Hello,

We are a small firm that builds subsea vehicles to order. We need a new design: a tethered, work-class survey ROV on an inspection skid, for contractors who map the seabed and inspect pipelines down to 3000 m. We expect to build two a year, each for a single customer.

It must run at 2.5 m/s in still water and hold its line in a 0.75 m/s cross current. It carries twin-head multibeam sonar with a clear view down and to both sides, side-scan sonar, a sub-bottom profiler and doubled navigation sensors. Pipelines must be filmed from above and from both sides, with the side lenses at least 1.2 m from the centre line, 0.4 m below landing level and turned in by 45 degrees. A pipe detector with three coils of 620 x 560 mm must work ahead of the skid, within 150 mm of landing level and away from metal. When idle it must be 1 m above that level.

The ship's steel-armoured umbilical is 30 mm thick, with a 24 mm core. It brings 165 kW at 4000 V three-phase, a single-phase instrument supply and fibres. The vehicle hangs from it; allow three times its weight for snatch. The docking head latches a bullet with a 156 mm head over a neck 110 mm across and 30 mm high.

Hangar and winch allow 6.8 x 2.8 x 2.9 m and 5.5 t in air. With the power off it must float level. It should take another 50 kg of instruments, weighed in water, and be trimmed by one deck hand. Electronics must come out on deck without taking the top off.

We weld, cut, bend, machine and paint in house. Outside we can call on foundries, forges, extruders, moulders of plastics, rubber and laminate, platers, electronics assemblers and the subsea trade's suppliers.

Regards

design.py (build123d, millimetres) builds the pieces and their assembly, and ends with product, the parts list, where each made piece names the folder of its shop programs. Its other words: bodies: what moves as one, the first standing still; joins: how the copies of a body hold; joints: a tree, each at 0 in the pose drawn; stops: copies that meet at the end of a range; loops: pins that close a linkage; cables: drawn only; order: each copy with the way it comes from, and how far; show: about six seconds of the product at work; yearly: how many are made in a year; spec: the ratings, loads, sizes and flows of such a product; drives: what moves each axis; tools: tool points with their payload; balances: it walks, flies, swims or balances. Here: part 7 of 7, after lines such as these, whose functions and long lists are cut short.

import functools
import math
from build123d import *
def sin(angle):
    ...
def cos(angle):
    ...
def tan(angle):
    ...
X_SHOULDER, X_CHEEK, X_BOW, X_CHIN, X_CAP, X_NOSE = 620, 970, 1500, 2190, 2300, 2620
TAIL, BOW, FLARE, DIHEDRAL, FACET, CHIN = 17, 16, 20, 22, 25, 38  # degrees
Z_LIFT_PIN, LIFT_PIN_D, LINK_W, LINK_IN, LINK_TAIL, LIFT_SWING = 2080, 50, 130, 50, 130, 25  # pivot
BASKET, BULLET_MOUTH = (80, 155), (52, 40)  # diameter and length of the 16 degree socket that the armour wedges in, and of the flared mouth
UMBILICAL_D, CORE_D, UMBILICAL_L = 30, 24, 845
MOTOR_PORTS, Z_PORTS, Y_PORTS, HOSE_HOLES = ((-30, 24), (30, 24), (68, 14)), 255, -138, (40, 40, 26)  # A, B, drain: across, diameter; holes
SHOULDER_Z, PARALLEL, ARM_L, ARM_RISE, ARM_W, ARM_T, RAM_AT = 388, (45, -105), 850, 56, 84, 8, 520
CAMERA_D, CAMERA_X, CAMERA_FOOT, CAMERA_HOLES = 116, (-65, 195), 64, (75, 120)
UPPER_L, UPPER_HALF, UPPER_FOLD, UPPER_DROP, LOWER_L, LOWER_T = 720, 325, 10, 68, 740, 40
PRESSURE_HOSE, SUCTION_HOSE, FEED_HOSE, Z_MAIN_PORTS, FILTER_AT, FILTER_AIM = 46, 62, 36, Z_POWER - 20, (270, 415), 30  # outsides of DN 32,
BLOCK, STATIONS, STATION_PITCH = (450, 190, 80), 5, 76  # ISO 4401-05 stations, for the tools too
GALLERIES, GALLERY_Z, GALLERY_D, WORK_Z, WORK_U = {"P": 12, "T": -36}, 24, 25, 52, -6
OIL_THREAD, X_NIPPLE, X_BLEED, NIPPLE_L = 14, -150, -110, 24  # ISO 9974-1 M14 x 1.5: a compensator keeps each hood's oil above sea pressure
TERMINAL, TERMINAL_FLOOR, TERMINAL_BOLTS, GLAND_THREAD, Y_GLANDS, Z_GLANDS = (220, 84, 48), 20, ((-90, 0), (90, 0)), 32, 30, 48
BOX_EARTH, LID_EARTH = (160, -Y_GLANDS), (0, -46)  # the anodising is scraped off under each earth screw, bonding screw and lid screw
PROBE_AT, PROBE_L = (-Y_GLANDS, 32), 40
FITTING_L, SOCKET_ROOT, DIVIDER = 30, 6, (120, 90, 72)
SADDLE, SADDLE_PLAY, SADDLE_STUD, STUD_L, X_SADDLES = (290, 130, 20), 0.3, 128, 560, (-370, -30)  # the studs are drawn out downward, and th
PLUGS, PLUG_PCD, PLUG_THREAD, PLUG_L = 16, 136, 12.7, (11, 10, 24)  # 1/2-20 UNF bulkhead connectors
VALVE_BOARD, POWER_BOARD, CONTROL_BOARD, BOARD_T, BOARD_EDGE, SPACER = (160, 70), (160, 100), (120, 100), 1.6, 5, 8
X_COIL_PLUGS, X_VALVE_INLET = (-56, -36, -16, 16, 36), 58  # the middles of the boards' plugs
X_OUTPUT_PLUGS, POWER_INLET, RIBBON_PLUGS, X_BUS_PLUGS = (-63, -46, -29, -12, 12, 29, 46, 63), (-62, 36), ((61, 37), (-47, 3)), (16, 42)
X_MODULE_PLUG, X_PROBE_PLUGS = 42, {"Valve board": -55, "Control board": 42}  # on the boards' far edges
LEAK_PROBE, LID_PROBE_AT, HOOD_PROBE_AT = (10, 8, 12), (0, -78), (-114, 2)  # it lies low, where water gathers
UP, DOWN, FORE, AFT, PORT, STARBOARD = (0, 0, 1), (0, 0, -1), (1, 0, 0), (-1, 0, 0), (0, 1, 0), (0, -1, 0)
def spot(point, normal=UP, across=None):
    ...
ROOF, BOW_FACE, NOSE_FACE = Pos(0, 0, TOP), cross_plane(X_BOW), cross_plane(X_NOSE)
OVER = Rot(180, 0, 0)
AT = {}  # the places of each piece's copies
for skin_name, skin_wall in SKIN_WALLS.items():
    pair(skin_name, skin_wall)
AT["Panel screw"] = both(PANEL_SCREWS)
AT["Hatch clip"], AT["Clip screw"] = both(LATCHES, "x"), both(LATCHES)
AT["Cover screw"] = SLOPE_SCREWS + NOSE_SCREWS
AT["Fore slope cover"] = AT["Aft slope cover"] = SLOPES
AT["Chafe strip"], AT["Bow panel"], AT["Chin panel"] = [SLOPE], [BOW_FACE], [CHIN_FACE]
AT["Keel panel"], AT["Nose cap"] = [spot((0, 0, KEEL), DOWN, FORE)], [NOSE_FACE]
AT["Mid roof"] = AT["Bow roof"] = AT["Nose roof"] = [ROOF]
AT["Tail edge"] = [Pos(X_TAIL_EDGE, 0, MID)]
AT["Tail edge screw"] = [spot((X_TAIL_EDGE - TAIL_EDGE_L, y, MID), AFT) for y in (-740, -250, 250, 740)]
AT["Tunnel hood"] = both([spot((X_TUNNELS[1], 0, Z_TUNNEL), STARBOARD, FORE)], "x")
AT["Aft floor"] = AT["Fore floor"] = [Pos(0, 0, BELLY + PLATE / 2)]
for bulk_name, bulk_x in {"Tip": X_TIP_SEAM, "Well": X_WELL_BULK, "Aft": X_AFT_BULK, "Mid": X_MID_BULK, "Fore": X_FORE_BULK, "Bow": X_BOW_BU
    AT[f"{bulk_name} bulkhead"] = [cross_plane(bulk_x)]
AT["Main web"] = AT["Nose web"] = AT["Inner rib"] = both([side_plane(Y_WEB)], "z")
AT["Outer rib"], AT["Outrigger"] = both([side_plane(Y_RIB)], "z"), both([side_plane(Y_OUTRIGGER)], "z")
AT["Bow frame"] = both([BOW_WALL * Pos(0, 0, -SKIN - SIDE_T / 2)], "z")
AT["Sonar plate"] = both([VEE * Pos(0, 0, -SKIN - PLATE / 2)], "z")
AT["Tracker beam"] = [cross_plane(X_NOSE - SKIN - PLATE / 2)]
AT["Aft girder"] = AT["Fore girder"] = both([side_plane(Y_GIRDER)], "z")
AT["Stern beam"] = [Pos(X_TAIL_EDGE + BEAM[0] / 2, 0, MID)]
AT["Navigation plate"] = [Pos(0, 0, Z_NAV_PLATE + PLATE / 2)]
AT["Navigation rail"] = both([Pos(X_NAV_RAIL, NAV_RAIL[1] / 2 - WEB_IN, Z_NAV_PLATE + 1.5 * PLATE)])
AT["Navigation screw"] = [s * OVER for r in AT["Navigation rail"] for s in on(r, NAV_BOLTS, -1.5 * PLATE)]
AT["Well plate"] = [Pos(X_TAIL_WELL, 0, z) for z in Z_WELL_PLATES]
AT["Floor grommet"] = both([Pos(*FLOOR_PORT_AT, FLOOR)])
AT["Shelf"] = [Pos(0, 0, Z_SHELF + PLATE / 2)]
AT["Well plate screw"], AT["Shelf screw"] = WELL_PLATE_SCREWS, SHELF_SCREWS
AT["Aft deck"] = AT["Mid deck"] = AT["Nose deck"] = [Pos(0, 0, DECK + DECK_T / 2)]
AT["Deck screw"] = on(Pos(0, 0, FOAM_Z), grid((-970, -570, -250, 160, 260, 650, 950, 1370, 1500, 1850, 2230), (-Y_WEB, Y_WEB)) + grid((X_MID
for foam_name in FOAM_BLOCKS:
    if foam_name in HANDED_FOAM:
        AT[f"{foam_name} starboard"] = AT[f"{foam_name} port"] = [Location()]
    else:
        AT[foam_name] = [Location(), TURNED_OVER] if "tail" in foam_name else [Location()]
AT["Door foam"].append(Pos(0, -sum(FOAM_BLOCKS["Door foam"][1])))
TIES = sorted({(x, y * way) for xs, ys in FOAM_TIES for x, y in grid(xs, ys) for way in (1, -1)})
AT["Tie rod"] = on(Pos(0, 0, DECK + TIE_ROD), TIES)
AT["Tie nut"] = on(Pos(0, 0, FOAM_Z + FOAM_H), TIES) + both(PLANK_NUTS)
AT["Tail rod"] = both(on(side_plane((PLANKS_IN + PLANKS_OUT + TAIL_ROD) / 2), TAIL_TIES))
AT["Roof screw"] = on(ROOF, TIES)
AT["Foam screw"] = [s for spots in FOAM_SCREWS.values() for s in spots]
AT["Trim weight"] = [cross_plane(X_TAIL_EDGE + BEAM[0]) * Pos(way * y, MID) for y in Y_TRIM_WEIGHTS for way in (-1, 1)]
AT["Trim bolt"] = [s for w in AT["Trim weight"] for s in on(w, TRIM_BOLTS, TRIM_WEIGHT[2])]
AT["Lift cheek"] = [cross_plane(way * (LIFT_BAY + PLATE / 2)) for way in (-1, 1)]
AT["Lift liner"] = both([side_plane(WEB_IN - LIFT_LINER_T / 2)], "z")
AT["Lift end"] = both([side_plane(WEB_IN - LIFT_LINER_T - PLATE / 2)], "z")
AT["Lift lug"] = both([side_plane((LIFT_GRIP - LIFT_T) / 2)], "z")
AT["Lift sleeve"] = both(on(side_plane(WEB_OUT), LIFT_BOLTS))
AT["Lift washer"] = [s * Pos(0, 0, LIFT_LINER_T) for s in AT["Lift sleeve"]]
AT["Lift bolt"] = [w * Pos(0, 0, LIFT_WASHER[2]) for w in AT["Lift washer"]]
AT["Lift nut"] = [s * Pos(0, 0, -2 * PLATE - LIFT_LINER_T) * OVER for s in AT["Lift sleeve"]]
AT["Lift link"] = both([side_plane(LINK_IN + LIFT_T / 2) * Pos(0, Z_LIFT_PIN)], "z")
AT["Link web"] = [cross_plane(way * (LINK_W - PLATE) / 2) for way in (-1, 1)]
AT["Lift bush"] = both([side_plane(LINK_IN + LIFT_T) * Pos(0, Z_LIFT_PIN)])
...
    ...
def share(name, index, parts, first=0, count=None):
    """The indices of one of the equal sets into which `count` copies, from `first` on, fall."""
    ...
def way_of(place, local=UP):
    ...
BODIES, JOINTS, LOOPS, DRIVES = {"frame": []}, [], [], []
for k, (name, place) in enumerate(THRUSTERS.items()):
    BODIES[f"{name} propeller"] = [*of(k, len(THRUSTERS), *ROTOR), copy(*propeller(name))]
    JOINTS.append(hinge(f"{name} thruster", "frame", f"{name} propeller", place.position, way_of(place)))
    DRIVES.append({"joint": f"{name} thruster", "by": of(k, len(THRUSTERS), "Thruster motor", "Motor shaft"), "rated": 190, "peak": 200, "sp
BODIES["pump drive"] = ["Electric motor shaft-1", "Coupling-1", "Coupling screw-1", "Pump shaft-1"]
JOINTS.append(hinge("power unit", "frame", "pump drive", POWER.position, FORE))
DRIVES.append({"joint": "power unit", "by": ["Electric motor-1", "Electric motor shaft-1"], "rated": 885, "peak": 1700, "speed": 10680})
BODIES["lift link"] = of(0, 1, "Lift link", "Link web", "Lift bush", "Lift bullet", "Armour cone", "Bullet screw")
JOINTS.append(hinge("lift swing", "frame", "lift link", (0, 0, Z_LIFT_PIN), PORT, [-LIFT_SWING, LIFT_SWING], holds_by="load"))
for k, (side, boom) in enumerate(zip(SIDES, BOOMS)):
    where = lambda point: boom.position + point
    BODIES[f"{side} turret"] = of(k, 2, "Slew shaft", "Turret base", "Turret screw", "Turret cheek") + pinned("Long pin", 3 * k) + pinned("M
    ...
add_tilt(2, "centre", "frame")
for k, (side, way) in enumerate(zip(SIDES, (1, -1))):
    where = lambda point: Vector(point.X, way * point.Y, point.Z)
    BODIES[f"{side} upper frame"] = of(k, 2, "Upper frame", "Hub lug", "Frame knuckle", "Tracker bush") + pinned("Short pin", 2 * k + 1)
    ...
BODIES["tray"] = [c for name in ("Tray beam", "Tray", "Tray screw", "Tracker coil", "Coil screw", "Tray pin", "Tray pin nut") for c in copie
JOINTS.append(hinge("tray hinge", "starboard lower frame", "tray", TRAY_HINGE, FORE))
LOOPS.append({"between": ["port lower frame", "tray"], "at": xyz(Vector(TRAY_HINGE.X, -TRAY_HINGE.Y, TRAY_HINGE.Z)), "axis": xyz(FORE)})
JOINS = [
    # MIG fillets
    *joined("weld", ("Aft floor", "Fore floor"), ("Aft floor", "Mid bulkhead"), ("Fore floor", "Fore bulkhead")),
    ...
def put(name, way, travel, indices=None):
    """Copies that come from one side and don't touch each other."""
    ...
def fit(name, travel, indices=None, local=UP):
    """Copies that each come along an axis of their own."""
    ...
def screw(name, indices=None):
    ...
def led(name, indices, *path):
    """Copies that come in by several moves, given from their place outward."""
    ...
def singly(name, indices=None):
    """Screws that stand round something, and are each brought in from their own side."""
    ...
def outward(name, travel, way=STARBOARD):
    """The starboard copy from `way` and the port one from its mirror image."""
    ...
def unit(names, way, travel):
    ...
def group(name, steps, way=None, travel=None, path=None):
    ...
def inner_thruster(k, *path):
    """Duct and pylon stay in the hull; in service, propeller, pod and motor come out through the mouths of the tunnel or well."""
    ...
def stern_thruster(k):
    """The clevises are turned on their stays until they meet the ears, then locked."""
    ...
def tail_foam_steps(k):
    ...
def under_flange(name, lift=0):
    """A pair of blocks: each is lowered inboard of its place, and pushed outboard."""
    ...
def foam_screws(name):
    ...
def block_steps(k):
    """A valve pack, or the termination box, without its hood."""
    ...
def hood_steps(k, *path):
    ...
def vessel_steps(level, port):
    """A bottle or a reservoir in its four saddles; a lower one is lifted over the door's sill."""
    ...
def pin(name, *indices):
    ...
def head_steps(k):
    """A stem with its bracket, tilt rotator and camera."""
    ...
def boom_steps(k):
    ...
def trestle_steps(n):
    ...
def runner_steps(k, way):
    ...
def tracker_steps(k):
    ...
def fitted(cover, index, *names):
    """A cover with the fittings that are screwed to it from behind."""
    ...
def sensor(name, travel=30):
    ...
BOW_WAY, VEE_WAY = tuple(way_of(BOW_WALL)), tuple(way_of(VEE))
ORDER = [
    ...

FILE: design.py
    *put("Nose web", FORE, 80), *put("Nose bulkhead", DOWN, 600), *put("Navigation rail", DOWN, 100), *outward("Sonar plate", 100, VEE_WAY), *put("Outrigger", FORE, 20), *put("Tracker beam", FORE, 20),
    *put("Aft girder", UP, 1200), *put("Fore girder", UP, 1200), *put("Leg pad", UP, 20),
    *outward("Mid frame", 120), *outward("Tail frame", 120), *outward("Bow frame", 60, BOW_WAY), *outward("Wing frame", 120, BOW_WAY), *outward("Nose frame", 120),
    # Hydraulics, inner thrusters and the tail's foam
    *fit("Floor grommet", 20), *fit("Nose grommet", 25), *put("Trim weight", UP, 200), *screw("Trim bolt"), *under_flange("Tunnel foam", 120), *foam_screws("Tunnel foam"),
    *fit("Anode", 40), *fit("Anode screw", 60), *fit("Lamp", 20, (4, 5)), *screw("Lamp screw", (4, 5)),
    *(step for k in range(3) for step in group(f"valve pack {k + 1}", block_steps(k), UP, 900) + screw("Block screw", share("Block screw", k, 4))), *hood_steps(2, (0, 0, 800)),
    *put("Pressure filter", UP, 900), *put("Return filter", UP, 900), *put("Tool filter", UP, 900), *fit("Filter screw", 900), *put("Rubber mount", UP, 900),
    *group("power unit", [
        *unit(["Electric motor-1", "Electric motor shaft-1"], UP, 10), *put("Coupling", FORE, 60), *fit("Coupling screw", 20),
        *put("Bell O-ring", FORE, 120, [0]), *put("Bell housing", FORE, 120), *screw("Bell screw"), *put("Bell O-ring", FORE, 10, [1]),
        *unit(["Pump set-1", "Pump shaft-1"], FORE, 70), *singly("Pump bolt"), *fit("Hose nipple", 15, [len(HOODS)]), *fit("Bleed plug", 15, [len(HOODS)]),
    ], UP, 900),
    *screw("Motor bolt"), *sensor("Depth sensor", 900),
    *inner_thruster(4, (0, -100, 0), (0, 0, 700)), *inner_thruster(5, (0, 100, 0), (0, 0, 700)),
    *put("Well plate", DOWN, 300, [0]), *screw("Well plate screw", (0, 2, 4, 6)), *inner_thruster(6, (0, 0, 800)), *put("Well plate", UP, 300, [1]), *screw("Well plate screw", (1, 3, 5, 7)),
    *(step for name in ("Tip foam", "Core foam", "Cap foam") for step in put(name, UP, 800) + foam_screws(name)), *tail_foam_steps(0), *tail_foam_steps(1),
    *group("shelf", put("Shelf", UP, 10) + group("termination", block_steps(3) + hood_steps(3), UP, 20) + screw("Block screw", share("Block screw", 3, 4)) + put("Transformer", UP, 20) + screw("Transformer screw"), UP, 400), *screw("Shelf screw"), *screw("Bonding screw", range(4)),
    *inner_thruster(7, (0, 0, 700)), *inner_thruster(8, (0, 0, 700)),
    *group("navigation plate", put("Navigation plate", UP, 10) + sensor("Inertial unit") + put("Flow divider", UP, 20) + screw("Divider screw"), DOWN, 300), *screw("Navigation screw"),
    # Lift point
    *group("lift beam", [
        *put("Lift lug", UP, 10), *put("Lift cheek", AFT, 20, [0]), *put("Lift cheek", FORE, 20, [1]), *outward("Lift end", 20),
        *group("lift link", put("Link web", UP, 10) + outward("Lift link", 20) + fit("Lift bush", 25), UP, 300),
        *fit("Lift pin", 200), *fit("Lift keeper", 20), *screw("Keeper screw"),
        *group("bullet", put("Lift bullet", UP, 10) + [{"put": copies("Armour cone"), "in_place": "poured"}], UP, 135), *screw("Bullet screw"),
    ], UP, 300),
    *put("Lift liner", UP, 230), *fit("Lift sleeve", 16), *fit("Lift washer", 10), *screw("Lift bolt"), *fit("Lift nut", 30),
    # Deck, liners and buoyancy
    *(step for name in ("Aft liner", "Ported aft liner", "Fore liner", "Ported fore liner", "Lower tail liner", "Lower well liner") for step in fit(name, 800)),
    *put("Tunnel hood", UP, 20), *under_flange("Bay foam"), *put("Aft deck", UP, 820), *put("Mid deck", UP, 400), *put("Nose deck", UP, 400), *screw("Deck screw"), *foam_screws("Bay foam"),
    *fit("Upper tail liner", 400, local=DOWN), *fit("Upper well liner", 400, local=DOWN),
    *(step for name in ("Mid foam", "Bow foam", "Nose foam") for step in under_flange(name)), *(step for name in ("Well foam", "Aft spine foam", "Fore spine foam") for step in put(name, UP, 400)),
    *put("Tie rod", UP, 340), *put("Tie nut", UP, 55, range(len(TIES))),
    # Through the side doors, as in service: the hoods of the thruster packs, then bottles and reservoirs
    *hood_steps(0, (0, 0, -45), (0, -700, 0)), *hood_steps(1, (0, 0, -45), (0, 700, 0)),
    *(step for level in (0, 1) for port in (True, False) for step in vessel_steps(level, port)),
    *put("Saddle strap", PORT, 500, (0, 1)), *put("Saddle strap", STARBOARD, 500, (2, 3)), *put("Saddle stud", DOWN, STUD_L), *fit("Saddle nut", 25),
    *led("Bonding screw", (4, 6), (52, 0, 0), (0, 0, 60), (0, 500, 0)), *screw("Bonding screw", (5, 7)),
    # Skin and sensors
    *sensor("Multibeam receiver"), *sensor("Multibeam projector"),
    *(step for name in ("Tail tip", "Tail panel", "Bilge strip", "Tail door", "Mid panel", "Nose band") for step in outward(name, 120)),
    *(step for k, way in enumerate((STARBOARD, PORT)) for step in group(f"{SIDES[k]} door", put(f"Mid door {SIDES[k]}", UP, 10) + put("Door foam", -Vector(way), 20, [k]), way, 120)),
    *put("Bow panel", FORE, 120), *(step for name in ("Bow door", "Cheek", "Chin corner") for step in outward(name, 120, BOW_WAY)),
    *outward("Wing skin", 120, (0, -cos(DIHEDRAL), -sin(DIHEDRAL))), *outward("Vee panel", 60, VEE_WAY), *outward("Sonar hatch", 120, VEE_WAY),
    *(step for name in STRAKES for step in outward(name, 60, (0, -cos(45), sin(45)))), *screw("Panel screw"), *fit("Hatch clip", 20), *screw("Clip screw"),
    *fit("Keel panel", 20), *fitted("Chin panel", 0, "Obstacle sonar"), *put("Nose cap", FORE, 330),
    *fit("Fore slope cover", 80), *fit("Aft slope cover", 80, [0]), *fitted("Aft slope cover", 1, "Stern camera"), *screw("Cover screw"), *fit("Chafe strip", 20),
    *put("Mid roof", UP, 480), *fitted("Bow roof", 0, "Antenna"), *fitted("Nose roof", 0, "Beacon", "Transponder"), *screw("Roof screw"),
    *fit("Side-scan array", 30), *screw("Array screw"), *(step for name in ("Sub-bottom profiler", "Doppler log", "Altimeter", "Skid compensator") for step in sensor(name)),
    # Stern thrusters
    *(step for k in range(4) for step in stern_thruster(k)), *put("Tail edge", AFT, 300), *screw("Tail edge screw"), *fit("Guard dowel", 35), *put("Duct tie", AFT, 20), *put("Stern guard", AFT, 20), *screw("Guard screw"),
    # Skid, booms and tracker
    *group("centre camera", head_steps(2), DOWN, 30), *({"put": [copy("Stem screw", k)], "path": [[0, 0, -24], xyz((10 * x, 10 * y, 0)), [0, 0, -500]]} for k, (x, y) in zip(share("Stem screw", 2, 3), OUTPUT_BOLTS)),
    *group("skid", [
        *group("aft trestle", trestle_steps(0), UP, 10), *group("fore trestle", trestle_steps(1), UP, 10),
        *(step for k, way in enumerate((STARBOARD, PORT)) for step in group(f"runner {k + 1}", runner_steps(k, way), DOWN, 180)),
        *screw("Sole screw"), *put("Wear strip", DOWN, 20), *screw("Strip screw"),
    ], DOWN, 900),
    *screw("Leg bolt"), *group("starboard boom", boom_steps(0), STARBOARD, 300), *group("port boom", boom_steps(1), PORT, 300), *screw("Slew bolt"),
    *tracker_steps(0), *tracker_steps(1),
    *put("Tray beam", DOWN, 200), *pin("Tray pin", 0, 1, 2, 3), *group("tray", put("Tray", UP, 10) + put("Tracker coil", UP, 20) + screw("Coil screw"), DOWN, 200), *screw("Tray screw"),
    # It is trimmed in the water
    *put("Trim stud", UP, 20), *(step for k in range(len(AT["Trim plate"])) for step in put("Trim plate", UP, 170, [k])), *put("Trim nut", UP, 100),
]


# ---------------------------------------------------------------- product: cables and hoses inside the hull
# Each route: the straight that leaves its start, its corners, the straight that meets its end
ROUTES = {
    "umbilical in the link": (210, 20),
    "umbilical": (65, (105, -60, 1560), 180),
    "motor power": (190, 90),
    "transformer": (255, 85),
    "box earth": (24, 12),
    "hood bond": (30, 75),
    "box bond": (10, 15),
    "bottle 1 bond": (15, 10),
    "bottle 2 bond": (40, 60),
    "splice tray": (9, 9),
    "mains 1": (35, (150, 375, 1300), 70),
    "mains 2": (30, (235, 325, 1635), 50),
    "fibre": (55, (375, 175, 1805), (375, 505, 1375), 30),
    "bottle link": (45, 45),
    "starboard valves": (55, (175, 435, 1280), (230, 15, 1430), (175, -300, 1420), (115, -570, 1445), 65),
    "port valves": (55, (160, 560, 1425), 55),
    "tool valves": (30, (450, 375, 1265), 45),
    "centre tilt": (40, (510, 280, 1095), (710, -80, 1085), (1005, -340, 1105), (1185, -340, 970), 35),
    "starboard belly lamp": (20, (420, 365, 1080), (1150, -310, 1080), 20),
    "stern camera": (30, (210, 790, 1115), (80, 835, 1090), (-70, 835, 1105), (-65, 710, 1245), (-760, 260, 1260), (-1370, 255, 1255), (-1450, 185, 1305), (-1730, 235, 1310), (-2075, 205, 1425), (-2380, 200, 1505), (-2475, 100, 1500), (-2545, 5, 1540), 45),
    "obstacle sonar": (85, (655, 815, 1125), (1340, 400, 1395), (1440, 385, 1475), (1500, 315, 1555), (1840, 315, 1620), 15),
    "transponder": (20, (480, 325, 1150), (770, 325, 1150), (1265, -15, 1355), (1465, -205, 1495), (1515, -290, 1640), (1775, -540, 1640), (2130, -880, 1800), 195),
    "beacon": (40, (385, 410, 1185), (1310, -235, 1360), (1445, -235, 1680), (1680, -490, 1825), 150),
    "antenna": (15, (765, 30, 1500), (765, -265, 1645), (1105, -520, 1810), (1365, -520, 1810), 305),
    "oil level": (40, (165, 440, 1150), (240, 40, 1085), (165, -475, 1085), 35),
    "upper oil level": (30, 30),
    "pump sensors": (55, 75),
    "skid oil level": (25, 25),
    "water probe": (65, (880, -240, 1560), 70),
    "starboard side-scan": (50, (235, 360, 1645), (235, -270, 1645), (235, -645, 1530), (180, -850, 1530), 60),
    "port side-scan": (50, (180, 845, 1540), 65),
    "starboard receiver": (40, (445, 385, 1400), (1190, -180, 1335), (1430, -230, 1455), (1495, -230, 1600), 35),
    "port receiver": (115, (585, 810, 1340), (1245, 595, 1340), (1400, 595, 1495), (1400, 595, 1700), 35),
    "starboard projector": (40, (465, 365, 1385), (1225, 60, 1325), (1445, -145, 1480), (1525, -285, 1615), 20),
    "port projector": (5, (680, 810, 1310), (945, 755, 1310), (1290, 675, 1355), (1395, 610, 1520), (1410, 610, 1720), (1450, 610, 1740), 25),
    "profiler": (155, 30),
    "port Doppler log": (55, (205, 655, 1240), 30),
    "starboard Doppler log": (65, (-180, 45, 995), 40),
    "aft inertial unit": (45, (465, 355, 1335), (1225, 155, 1335), (1460, 45, 1490), (1555, 45, 1770), 60),
    "fore inertial unit": (25, (425, 370, 1360), (995, 205, 1360), (1200, 205, 1335), (1435, 145, 1470), (1545, 145, 1640), 70),
    "altimeter": (30, (200, 490, 1310), (-160, 50, 995), (-485, -370, 1095), (-485, -690, 1020), 25),
    "depth": (105, (610, 815, 1440), 175),
    "port belly lamp": (30, (1225, -310, 1090), (1400, 0, 1090), (1235, 310, 1090), 35),
    "centre camera": (30, (1260, 85, 720), 45),
    "valve 1": (19, (-56, 54, 68), (-183, 54, 68), (-183, -54, 68), 24),
    "valve 2": (19, (-36, 54, 62), (-183, 54, 62), (-183, -54, 62), 24),
    "valve 3": (19, (-16, 54, 56), (-183, 54, 56), (-183, -54, 56), 24),
    "valve 4": (19, (16, 54, 62), (183, 54, 62), (183, -54, 62), 24),
    "valve 5": (19, (36, 54, 68), (183, 54, 68), (183, -54, 68), 24),
    "valve board": (15, (77, 50, 98), 15),
    "hood probe": (84, 24),
    "port hood probe": (84, (-114, -59, 98), 24),
    "mains": (62, 21),
    "24 V": (23, (23, -60, 12), 37),
    "ribbon": (9, 9),
    "data": (55, (56, 71, -23), 15),
    "host bus": (23, 29),
    "module supply": (29, 23),
    "bottle probe": (50, (300, 56, -56), (372, 79, -25), 29),
    "field bus 1": (1, (43, 9, 70), 13),
    "field bus 2": (325, 17),
    "Ethernet": (94, (225, -78, 14), 22),
    "earth": (10, 5),
    "bottle 1 outlet 1": (132, 6),
    "bottle 1 outlet 7": (57, (57, -49, 36), 18),
    "bottle 1 outlet 16": (55, 17),
    "bottle 1 outlet 2": (124, 13),
    "bottle 1 outlet 3": (100, 16),
    "bottle 1 outlet 6": (56, (81, -45, 56), 17),
    "bottle 1 outlet 5": (58, (106, -60, 20), 15),
    "bottle 1 outlet 8": (56, (102, -48, 2), 18),
    "bottle 1 outlet 9": (115, (58, -78, -14), 28),
    "bottle 1 outlet 12": (68, (115, -44, -68), 37),
    "bottle 1 outlet 13": (60, (75, -47, -68), (150, -78, -22), 28),
    "bottle 1 outlet 15": (161, (161, -80, 0), 8),
    "bottle 1 outlet 14": (174, (145, -61, -48), 34),
    "bottle 2 outlet 1": (132, 6),
    "bottle 2 outlet 2": (106, 13),
    "bottle 2 outlet 3": (101, 16),
    "bottle 2 outlet 6": (57, (78, -47, 56), 16),
    "bottle 2 outlet 4": (53, 16),
    "bottle 2 outlet 15": (94, (92, -80, 0), 7),
    "bottle 2 outlet 5": (60, 19),
    "bottle 2 outlet 13": (54, (83, -69, -24), (102, -78, -14), 28),
    "bottle 2 outlet 7": (56, (136, -62, 36), 12),
    "bottle 2 outlet 8": (55, (119, -42, 38), 18),
    "bottle 2 outlet 9": (55, (107, -23, 46), 19),
    "bottle 2 outlet 12": (7, (7, 12, -66), (134, -58, -50), (176, -80, 2), 7),
    "bottle 2 outlet 14": (76, (133, -60, -58), 33),
    "bottle 2 outlet 16": (7, (176, -68, -10), (189, -80, -4), (196, -73, 10), 7),
    "pressure": (95, 120),
    "suction": (130, 80),
    "starboard pressure": (35, (310, -385, 1465), 30),
    "port pressure": (80, 110),
    "starboard return": (235, 95),
    "port return": (50, (305, 395, 1475), 40),
    "make-up": (60, (280, -500, 1290), 100),
    "pump drain": (70, (355, -325, 1475), 190),
    "tool suction": (35, (415, -405, 1245), 35),
    "tool pressure": (95, (935, 185, 1335), 310),
    "tool feed": (110, 260),
    "tool return": (210, 40),
    "motor compensation": (20, (300, 160, 1465), 40),
    "box compensation": (500, (495, -70, 1735), 45),
    "transformer compensation": (535, 15),
    "bell compensation": (45, (160, -335, 1375), 25),
    "starboard hood compensation": (95, (-380, -540, 1425), 80),
    "port hood compensation": (30, (-450, -270, 1685), (-450, 270, 1685), (-450, 420, 1585), (-255, 575, 1585), 55),
    "tool hood compensation": (40, (290, -225, 1325), 115),
    "upper starboard A": (140, (-2395, -460, 1665), (-2160, -255, 1665), (-775, -250, 1295), (-645, -325, 1275), 85),
    "upper starboard B": (85, (-2135, -255, 1615), (-810, -250, 1275), (-690, -340, 1275), (-385, -340, 1695), 85),
    "upper starboard drain": (45, (-2200, -300, 1530), (-2085, -245, 1465), (-1620, -245, 1445), (-1435, -220, 1435), (-1100, -260, 1200), (-1000, -235, 1200), 35),
    "upper port A": (70, (-2140, 245, 1555), (-740, 245, 1325), (-490, 210, 1415), (-305, 210, 1695), 85),
    "upper port B": (75, (-2330, 580, 1605), (-2140, 255, 1605), (-1140, 255, 1605), (-865, 205, 1315), (-375, 395, 1245), 50),
    "upper port drain": (50, (-2360, 660, 1645), (-2140, 265, 1645), (-1700, 265, 1645), (-1575, 205, 1645), (-1025, 205, 1405), (-290, -425, 1090), 70),
    "lower starboard A": (100, (-2135, -255, 1455), (-1735, -255, 1270), (-1475, -175, 1245), (-465, -345, 1245), 115),
    "lower starboard B": (95, (-2130, -240, 1540), (-2030, -280, 1540), (-1610, -280, 1555), (-820, -180, 1330), (-485, -225, 1330), (-345, -225, 1640), 125),
    "lower starboard drain": (40, (-2335, -640, 1505), (-2275, -340, 1460), (-2095, -200, 1460), (-1945, -200, 1360), (-1610, -265, 1360), (-1460, -160, 1335), (-975, -200, 1130), (-280, -475, 1130), 25),
    "lower port A": (100, (-2140, 255, 1520), (-1850, 300, 1475), (-1115, 220, 1475), (-810, 165, 1325), (-490, 245, 1325), (-280, 245, 1670), 120),
    "lower port B": (100, (-2135, 255, 1455), (-1765, 255, 1285), (-1395, 165, 1285), (-300, 410, 1285), 95),
    "lower port drain": (55, (-2160, 230, 1465), (-1950, 230, 1375), (-1665, 245, 1375), (-1285, -30, 1130), (-275, -460, 1130), 25),
    "aft lateral A": (160, 165),
    "aft lateral B": (120, (-270, 340, 1270), 90),
    "aft lateral drain": (105, (-425, 340, 1270), (-490, 205, 1270), (-490, -220, 1270), 25),
    "fore lateral A": (110, (810, -370, 1575), (610, -315, 1380), (235, -315, 1245), 115),
    "fore lateral B": (125, (760, -340, 1590), (490, -270, 1735), 125),
    "fore lateral drain": (95, (570, -325, 1190), (-70, -325, 1190), 15),
    "tail vertical A": (530, (-395, -265, 1290), 85),
    "tail vertical B": (560, (-545, -225, 1365), (-230, -290, 1675), 115),
    "tail vertical drain": (90, (-1250, -160, 1115), 70),
    "starboard vertical A": (185, 90),
    "starboard vertical B": (190, (260, -325, 1485), (175, -325, 1695), 85),
    "starboard vertical drain": (135, (390, -275, 1190), 50),
    "port vertical A": (100, (550, 275, 1335), (405, 305, 1375), 190),
    "port vertical B": (180, 85),
    "port vertical drain": (90, (475, 75, 1090), 20),
    "starboard boom feed": (20, (235, 605, 1115), (985, -280, 1115), (940, -465, 930), 50),
    "turret": (35, 25),
    "arm": (155, 40),
    "forearm": (35, (1455, -925, 945), 60),
    "pan to tilt": (15, 35),
    "head to tilt": (30, (1415, -945, 325), 40),
    "pan to lamps": (10, 10),
    "head to lamps": (15, (1465, -800, 400), (1555, -865, 495), 15),
    "lamp to lamp": (40, 45),
    "tilt to camera": (30, (1380, -745, 170), 30),
    "starboard slew A": (50, (920, 140, 1030), (920, -230, 1085), (965, -310, 1085), (865, -665, 515), 45),
    "starboard slew B": (35, (1020, -315, 1085), 45),
    "starboard shoulder A": (55, (950, 70, 1115), (950, -95, 1095), (1010, -310, 1085), (935, -420, 945), (895, -635, 870), 55),
    "turret A": (30, 25),
    "barrel A": (30, 60),
    "starboard shoulder B": (75, (1060, -305, 1085), (940, -500, 900), 25),
    "turret B": (35, 30),
    "barrel B": (35, 45),
    "port boom feed": (25, (285, 660, 1025), (440, 355, 1040), (680, 295, 1100), (900, 340, 1120), (960, 380, 960), (910, 560, 845), (915, 605, 830), 30),
    "port slew A": (90, (1060, 310, 1090), 45),
    "port slew B": (35, (905, -160, 1095), (1010, 340, 1095), 45),
    "port shoulder A": (50, (1120, 305, 1085), (965, 460, 940), 10),
    "port shoulder B": (55, (1140, -85, 1195), (1015, 185, 1195), (940, 460, 940), 10),
    "tracker A": (120, (1495, 245, 1575), 50),
    "tracker B": (40, (1500, -90, 1595), (1670, -120, 1675), 50),
    "starboard tracker A": (55, (2195, -420, 1715), 170),
    "starboard tracker B": (95, (2160, -370, 1755), 40),
    "port tracker A": (45, (2360, 580, 1705), 45),
    "port tracker B": (90, (2150, 355, 1750), 45),
    "coil feed": (20, (365, 380, 1350), (1350, 105, 1340), (1510, -80, 1585), (2055, -580, 1660), 175),
    "bracket": (45, 40),
    "upper frame": (35, (2850, -580, 1465), 35),
    "lower frame": (50, (2665, -450, 1350), 100),
    "tray": (20, (2360, -795, 1270), 50),
    "coil to coil": (35, 35),
}

BEND, BEND_STEP = 3.3, 30  # bend radius in diameters; degrees between the points of a bend
HOSE, JACKET, POWER_JACKET, CAMERA_JACKET, EARTH_JACKET = "black rubber", "#232528 plastic", "#d9571c plastic", "#3f9a5a plastic", "#9db52a plastic"

def run(route, start, end, body="frame", seen=Vector):
    """A length that is clipped to one body. Its ends point away from what holds them; `seen` carries the route's corners into the product."""
    first, *turns, last = ROUTES[route]
    return body, [start.position, (start * Pos(0, 0, first)).position, *map(seen, turns), (end * Pos(0, 0, last)).position, end.position]


def held(place, body, way=-1):
    """An end that a free span reaches directly."""
    return body, [place.position, way_of(place) * way, None]


def cable(d, finish, *runs):
    """Between one run and the next, the cable is a free span across a joint."""
    through = []
    for body, points in runs:
        if points[-1] is None:
            through.append([body, xyz(points[0]), xyz(points[1])])
            continue
        ways = [(b - a).normalized() for a, b in zip(points, points[1:])]
        stations = [(points[0], ways[0])]
        for corner, before, after in zip(points[1:], ways, ways[1:]):
            if (angle := before.get_angle(after)) > 1:
                inward, steps = (after - before * cos(angle)).normalized(), math.ceil(angle / BEND_STEP - 0.01)
                centre = corner + (inward - before * tan(angle / 2)) * BEND * d
                stations += [(centre + (before * sin(a) - inward * cos(a)) * BEND * d, before * cos(a) + inward * sin(a)) for a in (angle * k / steps for k in range(steps + 1))]
        through += [[body, xyz(point), xyz(way)] for point, way in [*stations, (points[-1], ways[-1])]]
    return {"d": d, "finish": finish, "through": through}


def socket(name, k=0, n=0):
    point, way, d = SOCKETS[name][n]
    return AT[name][k] * spot(point, way) * Pos(0, 0, socket_length(d))


def work_port(pack, station, n):
    return PACKS[pack] * WORK_PORTS[2 * station + n] * Pos(0, 0, FITTING_L)


def feed_port(pack, gallery):
    return PACKS[pack] * FEED_PORTS[list(GALLERIES).index(gallery)] * Pos(0, 0, FITTING_L)


def plug(k, n=0):
    """A connector of bottle k, or from k = 2 on the one of a hood."""
    return CONNECTORS[min(k, 2) * PLUGS + max(k - 2, 0) + n] * Pos(0, 0, sum(PLUG_L[1:]))


def nipple(k):
    return AT["Hose nipple"][k] * Pos(0, 0, NIPPLE_L)


def earth(k):
    """The earth screw of bottle k; the last is the termination box's."""
    return AT["Earth screw"][k] * Pos(0, 0, 6)


def behind(connector):
    return connector * Pos(0, 0, -sum(PLUG_L)) * OVER


def terminal(n):
    """Where the cable of a gland meets the terminal block."""
    return AT["Cable gland"][n] * Pos(0, 0, (TERMINAL[0] - BLOCK[0]) / 2)


def board_plug(name, k, x, way=-1):
    return AT[name][k] * spot((x, way * BOARDS[name][1] / 2, BOARD_T + 4), (0, way, 0))


def probe_ends(n, board, k):
    """Leak probe n, and its plug on copy k of a board."""
    return AT["Leak probe"][n] * Pos(0, 0, LEAK_PROBE[2]), board_plug(board, k, X_PROBE_PLUGS[board], 1)


def span(a, b, bow=None, angle=50):
    """The two clips of a free span; it leaves and meets them at `angle` toward the bow."""
    way, out = (Vector(b) - Vector(a)).normalized(), Vector(bow or (0, 0, 0)) * tan(angle)
    return spot(a, -way - out), spot(b, way - out)


def across(point, way, half):
    """A span through a joint's axis: it is longest as drawn, and bows as the joint turns."""
    return span(Vector(point) - Vector(way) * half, Vector(point) + Vector(way) * half)


def carried(place):
    return lambda point: (place * Pos(point)).position


def single(route, d, finish, start, end, seen=Vector):
    return cable(d, finish, run(route, start, end, seen=seen))


def thruster_hoses(k, name):
    pack, station = next((pack, names.index(name)) for pack, names in enumerate(PACK_STATIONS) if name in names)
    ends = [work_port(pack, station, 0), work_port(pack, station, 1), socket("Reservoir", 0, k)]
    return [single(f"{name} {line}", d, HOSE, socket("Thruster motor", k, n), end) for n, (line, (_, d), end) in enumerate(zip(("A", "B", "drain"), MOTOR_PORTS, ends))]


def boom_cables(k):
    side, way = SIDES[k], 1 - 2 * k
    seen, where = lambda p: Vector(p[0], way * p[1], p[2]), lambda x, y, z: BOOMS[k].position + Vector(x, way * y, z)
    on_boom = lambda route, start, end, body: run(route, start, end, f"{side} {body}", seen)
    slews = [span(where(-20 - 16 * n, 170, 640), where(-105 - 16 * n, 0, 360)) for n in range(3)]
    shoulder, elbow = across(where(0, -76, SHOULDER_Z), (cos(40), 0, sin(40)), 60), across(where(ELBOW.X, -76, ELBOW.Z), (cos(15), 0, -sin(15)), 60)
    heels = [across(where(HEEL.X, -72 - 14 * n, HEEL.Z), (cos(20), 0, sin(20)), 45) for n in (0, 1)]
    pans = [span(where(X_FOREARM - 110, y, 440), where(X_FOREARM - 40, y, 250), (-0.94, 0, -0.35)) for y in (-12, 12)]
    return [
        cable(
            12, JACKET, run(f"{side} boom feed", plug(0, BOOM_PLUGS[k]), slews[0][0]), on_boom("turret", slews[0][1], shoulder[0], "turret"),
            on_boom("arm", shoulder[1], elbow[0], "arm"), on_boom("forearm", elbow[1], socket("Rotator housing", k), "forearm"),
        ),
        cable(8, CAMERA_JACKET, on_boom("pan to tilt", socket("Rotator housing", k, 1), pans[0][0], "forearm"), on_boom("head to tilt", pans[0][1], socket("Rotator housing", 2 + k, 1), "head")),
        cable(8, CAMERA_JACKET, on_boom("pan to lamps", socket("Rotator housing", k, 2), pans[1][0], "forearm"), on_boom("head to lamps", pans[1][1], socket("Lamp", 2 * k + 1, k), "head")),
        cable(8, JACKET, on_boom("lamp to lamp", socket("Lamp", 2 * k + 1, 1 - k), socket("Lamp", 2 * k, 1 - k), "head")),
        cable(8, CAMERA_JACKET, on_boom("tilt to camera", socket("Rotator housing", 2 + k, 2), socket("Camera", k) * Pos(0, 0, 10), "head"), held(socket("Camera", k), f"{side} camera")),
        *(single(f"{side} slew {line}", 10, HOSE, work_port(2, 4 - k, n), socket("Slew housing", k, n)) for n, line in enumerate("AB")),
        *(cable(
            10, HOSE, run(f"{side} shoulder {line}", work_port(2, 2 - k, n), slews[1 + n][0]), on_boom(f"turret {line}", slews[1 + n][1], heels[n][0], "turret"),
            on_boom(f"barrel {line}", heels[n][1], socket("Boom barrel", k, n), "boom barrel"),
        ) for n, line in enumerate("AB")),
    ]


def tracker_cables():
    hinges = [across(point + Vector(x, 0, 0), way, 50) for point, x, way in ((HINGE, 60, FORE), (KNEE, 60, AFT), (TRAY_HINGE, -190, AFT))]
    outlets, way_out = [NOSE_FACE * Pos(y, z, 5) * OVER for y, z in TRACKER_HOSE_HOLES], across((X_NOSE, *COIL_CABLE_HOLE), FORE, 10)
    return [
        *(single(f"tracker {line}", 10, HOSE, work_port(2, 0, n), socket("Flow divider", 0, 3 * n)) for n, line in enumerate("AB")),
        *(
            cable(10, HOSE, run(f"{side} tracker {line}", socket("Flow divider", 0, 3 * n + 1 + k), outlets[2 * k + n]), held(socket("Tracker barrel", k, n), f"{side} tracker barrel"))
            for k, side in enumerate(SIDES) for n, line in enumerate("AB")
        ),
        cable(
            10, JACKET, run("coil feed", plug(1, COIL_PLUG), way_out[0]), run("bracket", way_out[1], hinges[0][0]), run("upper frame", hinges[0][1], hinges[1][0], "starboard upper frame"),
            run("lower frame", hinges[1][1], hinges[2][0], "starboard lower frame"), run("tray", hinges[2][1], socket("Tracker coil"), "tray"),
        ),
        *(cable(10, JACKET, run("coil to coil", socket("Tracker coil", k, 1), socket("Tracker coil", k + 1), "tray", carried(AT["Tracker coil"][k]))) for k in (0, 1)),
    ]


def hood_leads(k):
    """Each valve's lead lies in a loop of 300 mm or more, and is plugged in with the hood held clear."""
    lead = lambda route, d, start, end: single(route, d, JACKET, start, end, carried(HOODS[k]))
    kind, first = ("Proportional valve", STATIONS * k) if k < 2 else ("Tool valve", 0)
    valves = [lead(f"valve {n + 1}", 2.5, board_plug("Valve board", k, x), socket(kind, first + n)) for n, x in enumerate(X_COIL_PLUGS)]
    probe = lead("port hood probe" if k == 1 else "hood probe", 2.5, *probe_ends(len(BOTTLES) + k, "Valve board", k))
    return [*valves, probe, lead("valve board", 4, behind(plug(2 + k)), board_plug("Valve board", k, X_VALVE_INLET))]


def bottle_leads(k):
    lead = lambda route, d, start, end: single(route, d, JACKET, start, end, carried(AT["Chassis"][k]))
    module, on_top = ("Fibre multiplexer", "Ethernet switch")[k], lambda name, point, high: AT[name][k] * Pos(*point, BOARD_T + high)
    return [
        lead("mains", 6, behind(plug(k, MAINS_PLUG)), socket("Power supply", k)), lead("24 V", 7, socket("Power supply", k, 1), on_top("Power board", POWER_INLET, 16)),
        lead("ribbon", 2, on_top("Power board", RIBBON_PLUGS[0], 9), on_top("Control board", RIBBON_PLUGS[1], 9)),
        lead("data", 4, behind(plug(k, DATA_PLUG)), socket(module)), lead("host bus", 4, socket(module, 0, 1), board_plug("Control board", k, X_BUS_PLUGS[0])),
        lead(f"field bus {k + 1}", 3, behind(plug(k, BUS_PLUGS[k])), board_plug("Control board", k, X_BUS_PLUGS[1])),
        *([lead("Ethernet", 4, behind(plug(k, LINK_PLUG)), socket(module, 0, 2))] if k == 0 else []),
        lead("module supply", 4, board_plug("Power board", k, X_MODULE_PLUG, 1), socket(module, 0, -1)), lead("bottle probe", 2.5, *probe_ends(k, "Control board", k)),
        lead("earth", 3, socket("Power supply", k, 2), earth(k)),
        *(lead(f"bottle {k + 1} outlet {n + 1}", 3, behind(plug(k, n)), board_plug("Power board", k, x)) for x, outlets in zip(X_OUTPUT_PLUGS, OUTPUTS[k]) for n in outlets),
    ]


PACK_STATIONS = (("upper starboard", "lower starboard", "tail vertical", "fore lateral", "starboard vertical"), ("upper port", "lower port", "aft lateral", "port vertical"))
OUTPUTS = (  # the connectors behind each fuse and relay, of the control bottle and of the survey bottle
    ((0, 6, 15), (1, 2, 5), (4,), (7,), (8,), (11,), (12, 14), (13,)),
    ((0, 1), (2, 5), (3, 14), (4, 12), (6, 7), (8,), (11,), (13, 15)),
)
PLUGGED = (  # what else each connector of the control bottle and of the survey bottle feeds
    {
        7: ("starboard valves", 12, plug(2)), 4: ("port valves", 12, plug(3)), 11: ("tool valves", 12, plug(4)), 12: ("centre tilt", 12, socket("Rotator housing", 4)),
        14: ("starboard belly lamp", 8, socket("Lamp", 4)), 15: ("stern camera", 8, socket("Stern camera")), 0: ("obstacle sonar", 8, socket("Obstacle sonar")),
        1: ("transponder", 8, socket("Transponder")), 2: ("beacon", 8, socket("Beacon")), 5: ("antenna", 8, socket("Antenna")), 6: ("oil level", 8, socket("Reservoir", 0, 11)),
    },
    {
        5: ("starboard side-scan", 10, socket("Side-scan array")), 2: ("port side-scan", 10, socket("Side-scan array", 1)), 6: ("starboard receiver", 10, socket("Multibeam receiver")),
        1: ("port receiver", 10, socket("Multibeam receiver", 1)), 7: ("starboard projector", 10, socket("Multibeam projector")), 0: ("port projector", 10, socket("Multibeam projector", 1)),
        11: ("profiler", 12, socket("Sub-bottom profiler")), 12: ("port Doppler log", 10, socket("Doppler log")), 13: ("starboard Doppler log", 10, socket("Doppler log", 1)),
        4: ("aft inertial unit", 10, socket("Inertial unit")), 15: ("fore inertial unit", 10, socket("Inertial unit", 1)), 14: ("altimeter", 8, socket("Altimeter")), 3: ("depth", 8, socket("Depth sensor")),
    },
)
ARMOUR_END, SWING = AT["Lift bullet"][0] * Pos(0, 0, BASKET[1]), span((25, 0, Z_LIFT_PIN + 110), (25, 0, Z_LIFT_PIN - 110), FORE, 42)

# Supply rails. The stop button is at the pilot's desk: it opens the ship's contactors of both feeds, and the valves centre.
# The ship's switchboard also holds the overload relays and insulation monitors of both feeds.
# - 4000 V 3-phase 30 A, umbilical: termination box, electric motor. The motor's earth core and thermal sensors ride in the same cable.
# - 3000 V 1 A, umbilical: termination box, transformer; from it 230 V 6 A and earth to the 24 V 40 A supply and the lid of each bottle.
# - Earth: a stud in the termination box and in each bottle's lid; straps from the box, its hood and both lids to the frame.
# - 24 V 25 A, control bottle, by the power board's fused relays: the three valve boards (80 mA a coil), and by the boom and centre cables
#   the rotators (2 A, with their encoders and drives on the field bus), cameras and lamps; the roof's fittings, stern camera, obstacle sonar;
#   and in one chain on the field bus the level sensors of all three compensators, the pumps' sensors and pressure setting, and the termination box's water probe.
#   The valve boards and control boards watch for water in their own hoods and bottles, each by a leak probe. The pilot sets booms and tracker by eye.
# - 24 V 18 A, survey bottle, likewise: sonars, Doppler logs, inertial units, altimeter, depth sensor, tracker coils.
# - 24 V 1 A, in each bottle, by a fuse and no relay: the multiplexer or the switch, so that telemetry is up as soon as the supply is.
# - Fibre: umbilical, splice tray, the fibre connectors of the termination box and of the control bottle, multiplexer; Ethernet from there to the switch in the survey bottle.
# - Oil, 250 bar 350 L/min, main pump: pressure filter, two thruster packs, a valve for each motor; back by the return filter. Drains go to the lower reservoir.
#   That runs the four stern thrusters flat out, and the controller shares it when more work. It sets the pump only as high as the busiest motor needs;
#   the sea takes the losses from the bare motors, manifolds and hoses, and the pump is turned down if the oil passes 60 deg C.
# - Oil, 100 bar 50 L/min, tool pump: tool filter, tool pack, a valve for each slew actuator and boom cylinder, one for both tracker cylinders; back to the upper reservoir.
# - Oil, 0.5 bar over the sea: from the upper reservoir to the valve hoods and the bell housing; insulating oil from the skid compensator to motor, termination box and transformer.
# Cables and hoses are tied to the frame every 300 mm, and sleeved where they pass a plate; ties and sleeves are left out
CABLES = [
    cable(UMBILICAL_D, "dark grey steel", held(ARMOUR_END, "lift link", 1), held(ARMOUR_END * Pos(0, 0, UMBILICAL_L), "lift link", 1)),  # the armour ends in its cone, and the core runs on
    cable(CORE_D, POWER_JACKET, run("umbilical in the link", ARMOUR_END * OVER, SWING[0], "lift link"), run("umbilical", SWING[1], terminal(1))),
    single("motor power", 24, POWER_JACKET, terminal(0), socket("Electric motor")),
    single("transformer", 20, POWER_JACKET, terminal(2), socket("Transformer")),
    single("box earth", 6, JACKET, TERMINATION * spot((TERMINAL[0] / 2, BOX_EARTH[1], Z_GLANDS + 8), FORE), earth(len(BOTTLES))),
    single("splice tray", 4, JACKET, AT["Terminal block"][0] * Pos(0, 0, TERMINAL[2]), behind(plug(5))),
    *(single(f"mains {k + 1}", 14, JACKET, socket("Transformer", 0, 1 + k), plug(k, MAINS_PLUG)) for k in (0, 1)),
    single("fibre", 12, JACKET, plug(5), plug(0, DATA_PLUG)),
    single("bottle link", 12, JACKET, plug(0, LINK_PLUG), plug(1, DATA_PLUG)),
    *(single(route, d, JACKET, plug(k, n), end) for k, outlets in enumerate(PLUGGED) for n, (route, d, end) in outlets.items()),
    single("port belly lamp", 8, JACKET, socket("Lamp", 4, 1), socket("Lamp", 5)),
    single("upper oil level", 8, JACKET, socket("Reservoir", 0, 12), socket("Reservoir", 1, 11)),
    single("pump sensors", 8, JACKET, socket("Reservoir", 1, 12), socket("Pump set", 0, 6)),
    single("skid oil level", 8, JACKET, socket("Pump set", 0, 7), socket("Skid compensator", 0, 3)),
    single("water probe", 8, JACKET, socket("Skid compensator", 0, 4), AT["Water probe"][0] * Pos(0, 0, PROBE_L)),
    *(single(route, 6, EARTH_JACKET, *(s * Pos(0, 0, 6) for s in ends)) for route, ends in BONDS.items()),
    cable(8, CAMERA_JACKET, run("centre camera", socket("Rotator housing", 4, 2), socket("Camera", 2) * Pos(0, 0, 10)), held(socket("Camera", 2), "centre camera")),
    *(lead for k in range(len(PACKS)) for lead in hood_leads(k)),
    *(lead for k in range(len(BOTTLES)) for lead in bottle_leads(k)),
    single("pressure", PRESSURE_HOSE, HOSE, socket("Pump set"), socket("Pressure filter")),
    single("suction", SUCTION_HOSE, HOSE, socket("Return filter"), socket("Pump set", 0, 1)),
    *(single(f"{side} {line}", FEED_HOSE, HOSE, socket(f"{line.capitalize()} filter", 0, 1 if k == near else 2), feed_port(k, gallery)) for near, (line, gallery) in enumerate((("pressure", "P"), ("return", "T"))) for k, side in enumerate(SIDES)),
    single("make-up", 20, HOSE, socket("Reservoir", 0, 9), socket("Pump set", 0, 2)),
    single("pump drain", 20, HOSE, socket("Pump set", 0, 3), socket("Reservoir", 0, 10)),
    single("tool suction", 20, HOSE, socket("Reservoir", 1, 9), socket("Pump set", 0, 4)),
    single("tool pressure", 20, HOSE, socket("Pump set", 0, 5), socket("Tool filter")),
    single("tool feed", 20, HOSE, socket("Tool filter", 0, 1), feed_port(2, "P")),
    single("tool return", 20, HOSE, feed_port(2, "T"), socket("Reservoir", 1, 10)),
    single("motor compensation", 10, HOSE, socket("Skid compensator"), socket("Electric motor", 0, 1)),
    single("box compensation", 10, HOSE, socket("Skid compensator", 0, 1), nipple(len(PACKS))),
    single("transformer compensation", 10, HOSE, socket("Skid compensator", 0, 2), socket("Transformer", 0, 3)),
    single("bell compensation", 14, HOSE, socket("Reservoir", 1, 7), nipple(len(HOODS))),
    *(single(f"{name} hood compensation", 14, HOSE, socket("Reservoir", 1, n), nipple(k)) for k, (name, n) in enumerate((("starboard", 6), ("port", 0), ("tool", 8)))),
    *(hose for k, name in enumerate(THRUSTERS) for hose in thruster_hoses(k, name)),
    *boom_cables(0), *boom_cables(1), *tracker_cables(),
]


def swimming(turns, lateral=0, vertical=0):
    """Propeller angles after so many turns ahead, sideways and up."""
    count = lambda name: lateral if "lateral" in name else vertical if "vertical" in name else turns
    return {f"{name} thruster": 360 * count(name) * (-1 if name in LEFT_HANDED else 1) for name in THRUSTERS} | {"power unit": 720 * turns}


def on_both_sides(**angles):
    return {f"{side} {joint}": angle for side in SIDES for joint, angle in angles.items()}

product = {
    "name": "Survey ROV with inspection skid",
    "yearly": 2,
    "balances": True,
    "pieces": PIECES,
    "bodies": BODIES,
    "joins": JOINS,
    "joints": JOINTS,
    "loops": LOOPS,
    "stops": [{"joint": "lift swing", "at": way * LIFT_SWING, "between": ["Lift link-1", cheek]} for way, cheek in zip((1, -1), copies("Lift cheek"))],
    "drives": DRIVES,
    "tools": [{"on": copy("Camera", k), "at": xyz((t * Pos(CAMERA_X[1], 0)).position), "payload_kg": 5} for k, t in enumerate(TILTS)] + [{"on": "Tray-1", "at": xyz(AT["Tray"][0].position), "payload_kg": 20}],
    "cables": CABLES,
    "order": ORDER,
    "show": [
        {"move": {**swimming(1, 1, 3), **on_both_sides(slew=90), "lift swing": -15}, "seconds": 1.5},
        {"move": {**swimming(3, 3, 4), **on_both_sides(shoulder=60, tracker=UPPER_DROP, pan=90), "starboard knee": round(KNEE_OPEN, 2)}, "seconds": 2},
        {"move": {**swimming(7, 4, 5), **on_both_sides(tilt=40), "centre tilt": 65}, "light": True, "seconds": 1.5},
        {"move": swimming(12, 5, 6), "seconds": 1.5, "steady": True},
    ],
    "spec": {
        "size": [6050, 2490, 2610],
        "grams": 4800000,  # estimate: 4500 kg for the vehicle, 300 kg for skid and booms
        "volts": 4000,
        "watts": 165000,
        "ip": 68,
        "loads": [  # its own weight on the umbilical, full thrust, and the oil's working pressure
            {"on": "Lift bullet-1", "newtons": 47000, "way": xyz(UP)},
            {"on": "Pod-1", "newtons": 4500, "way": xyz(FORE)},
            {"on": "Pod-7", "newtons": 4500, "way": xyz(DOWN)},
            {"in": "Manifold-1", "bar": 250},
        ],
    },
}
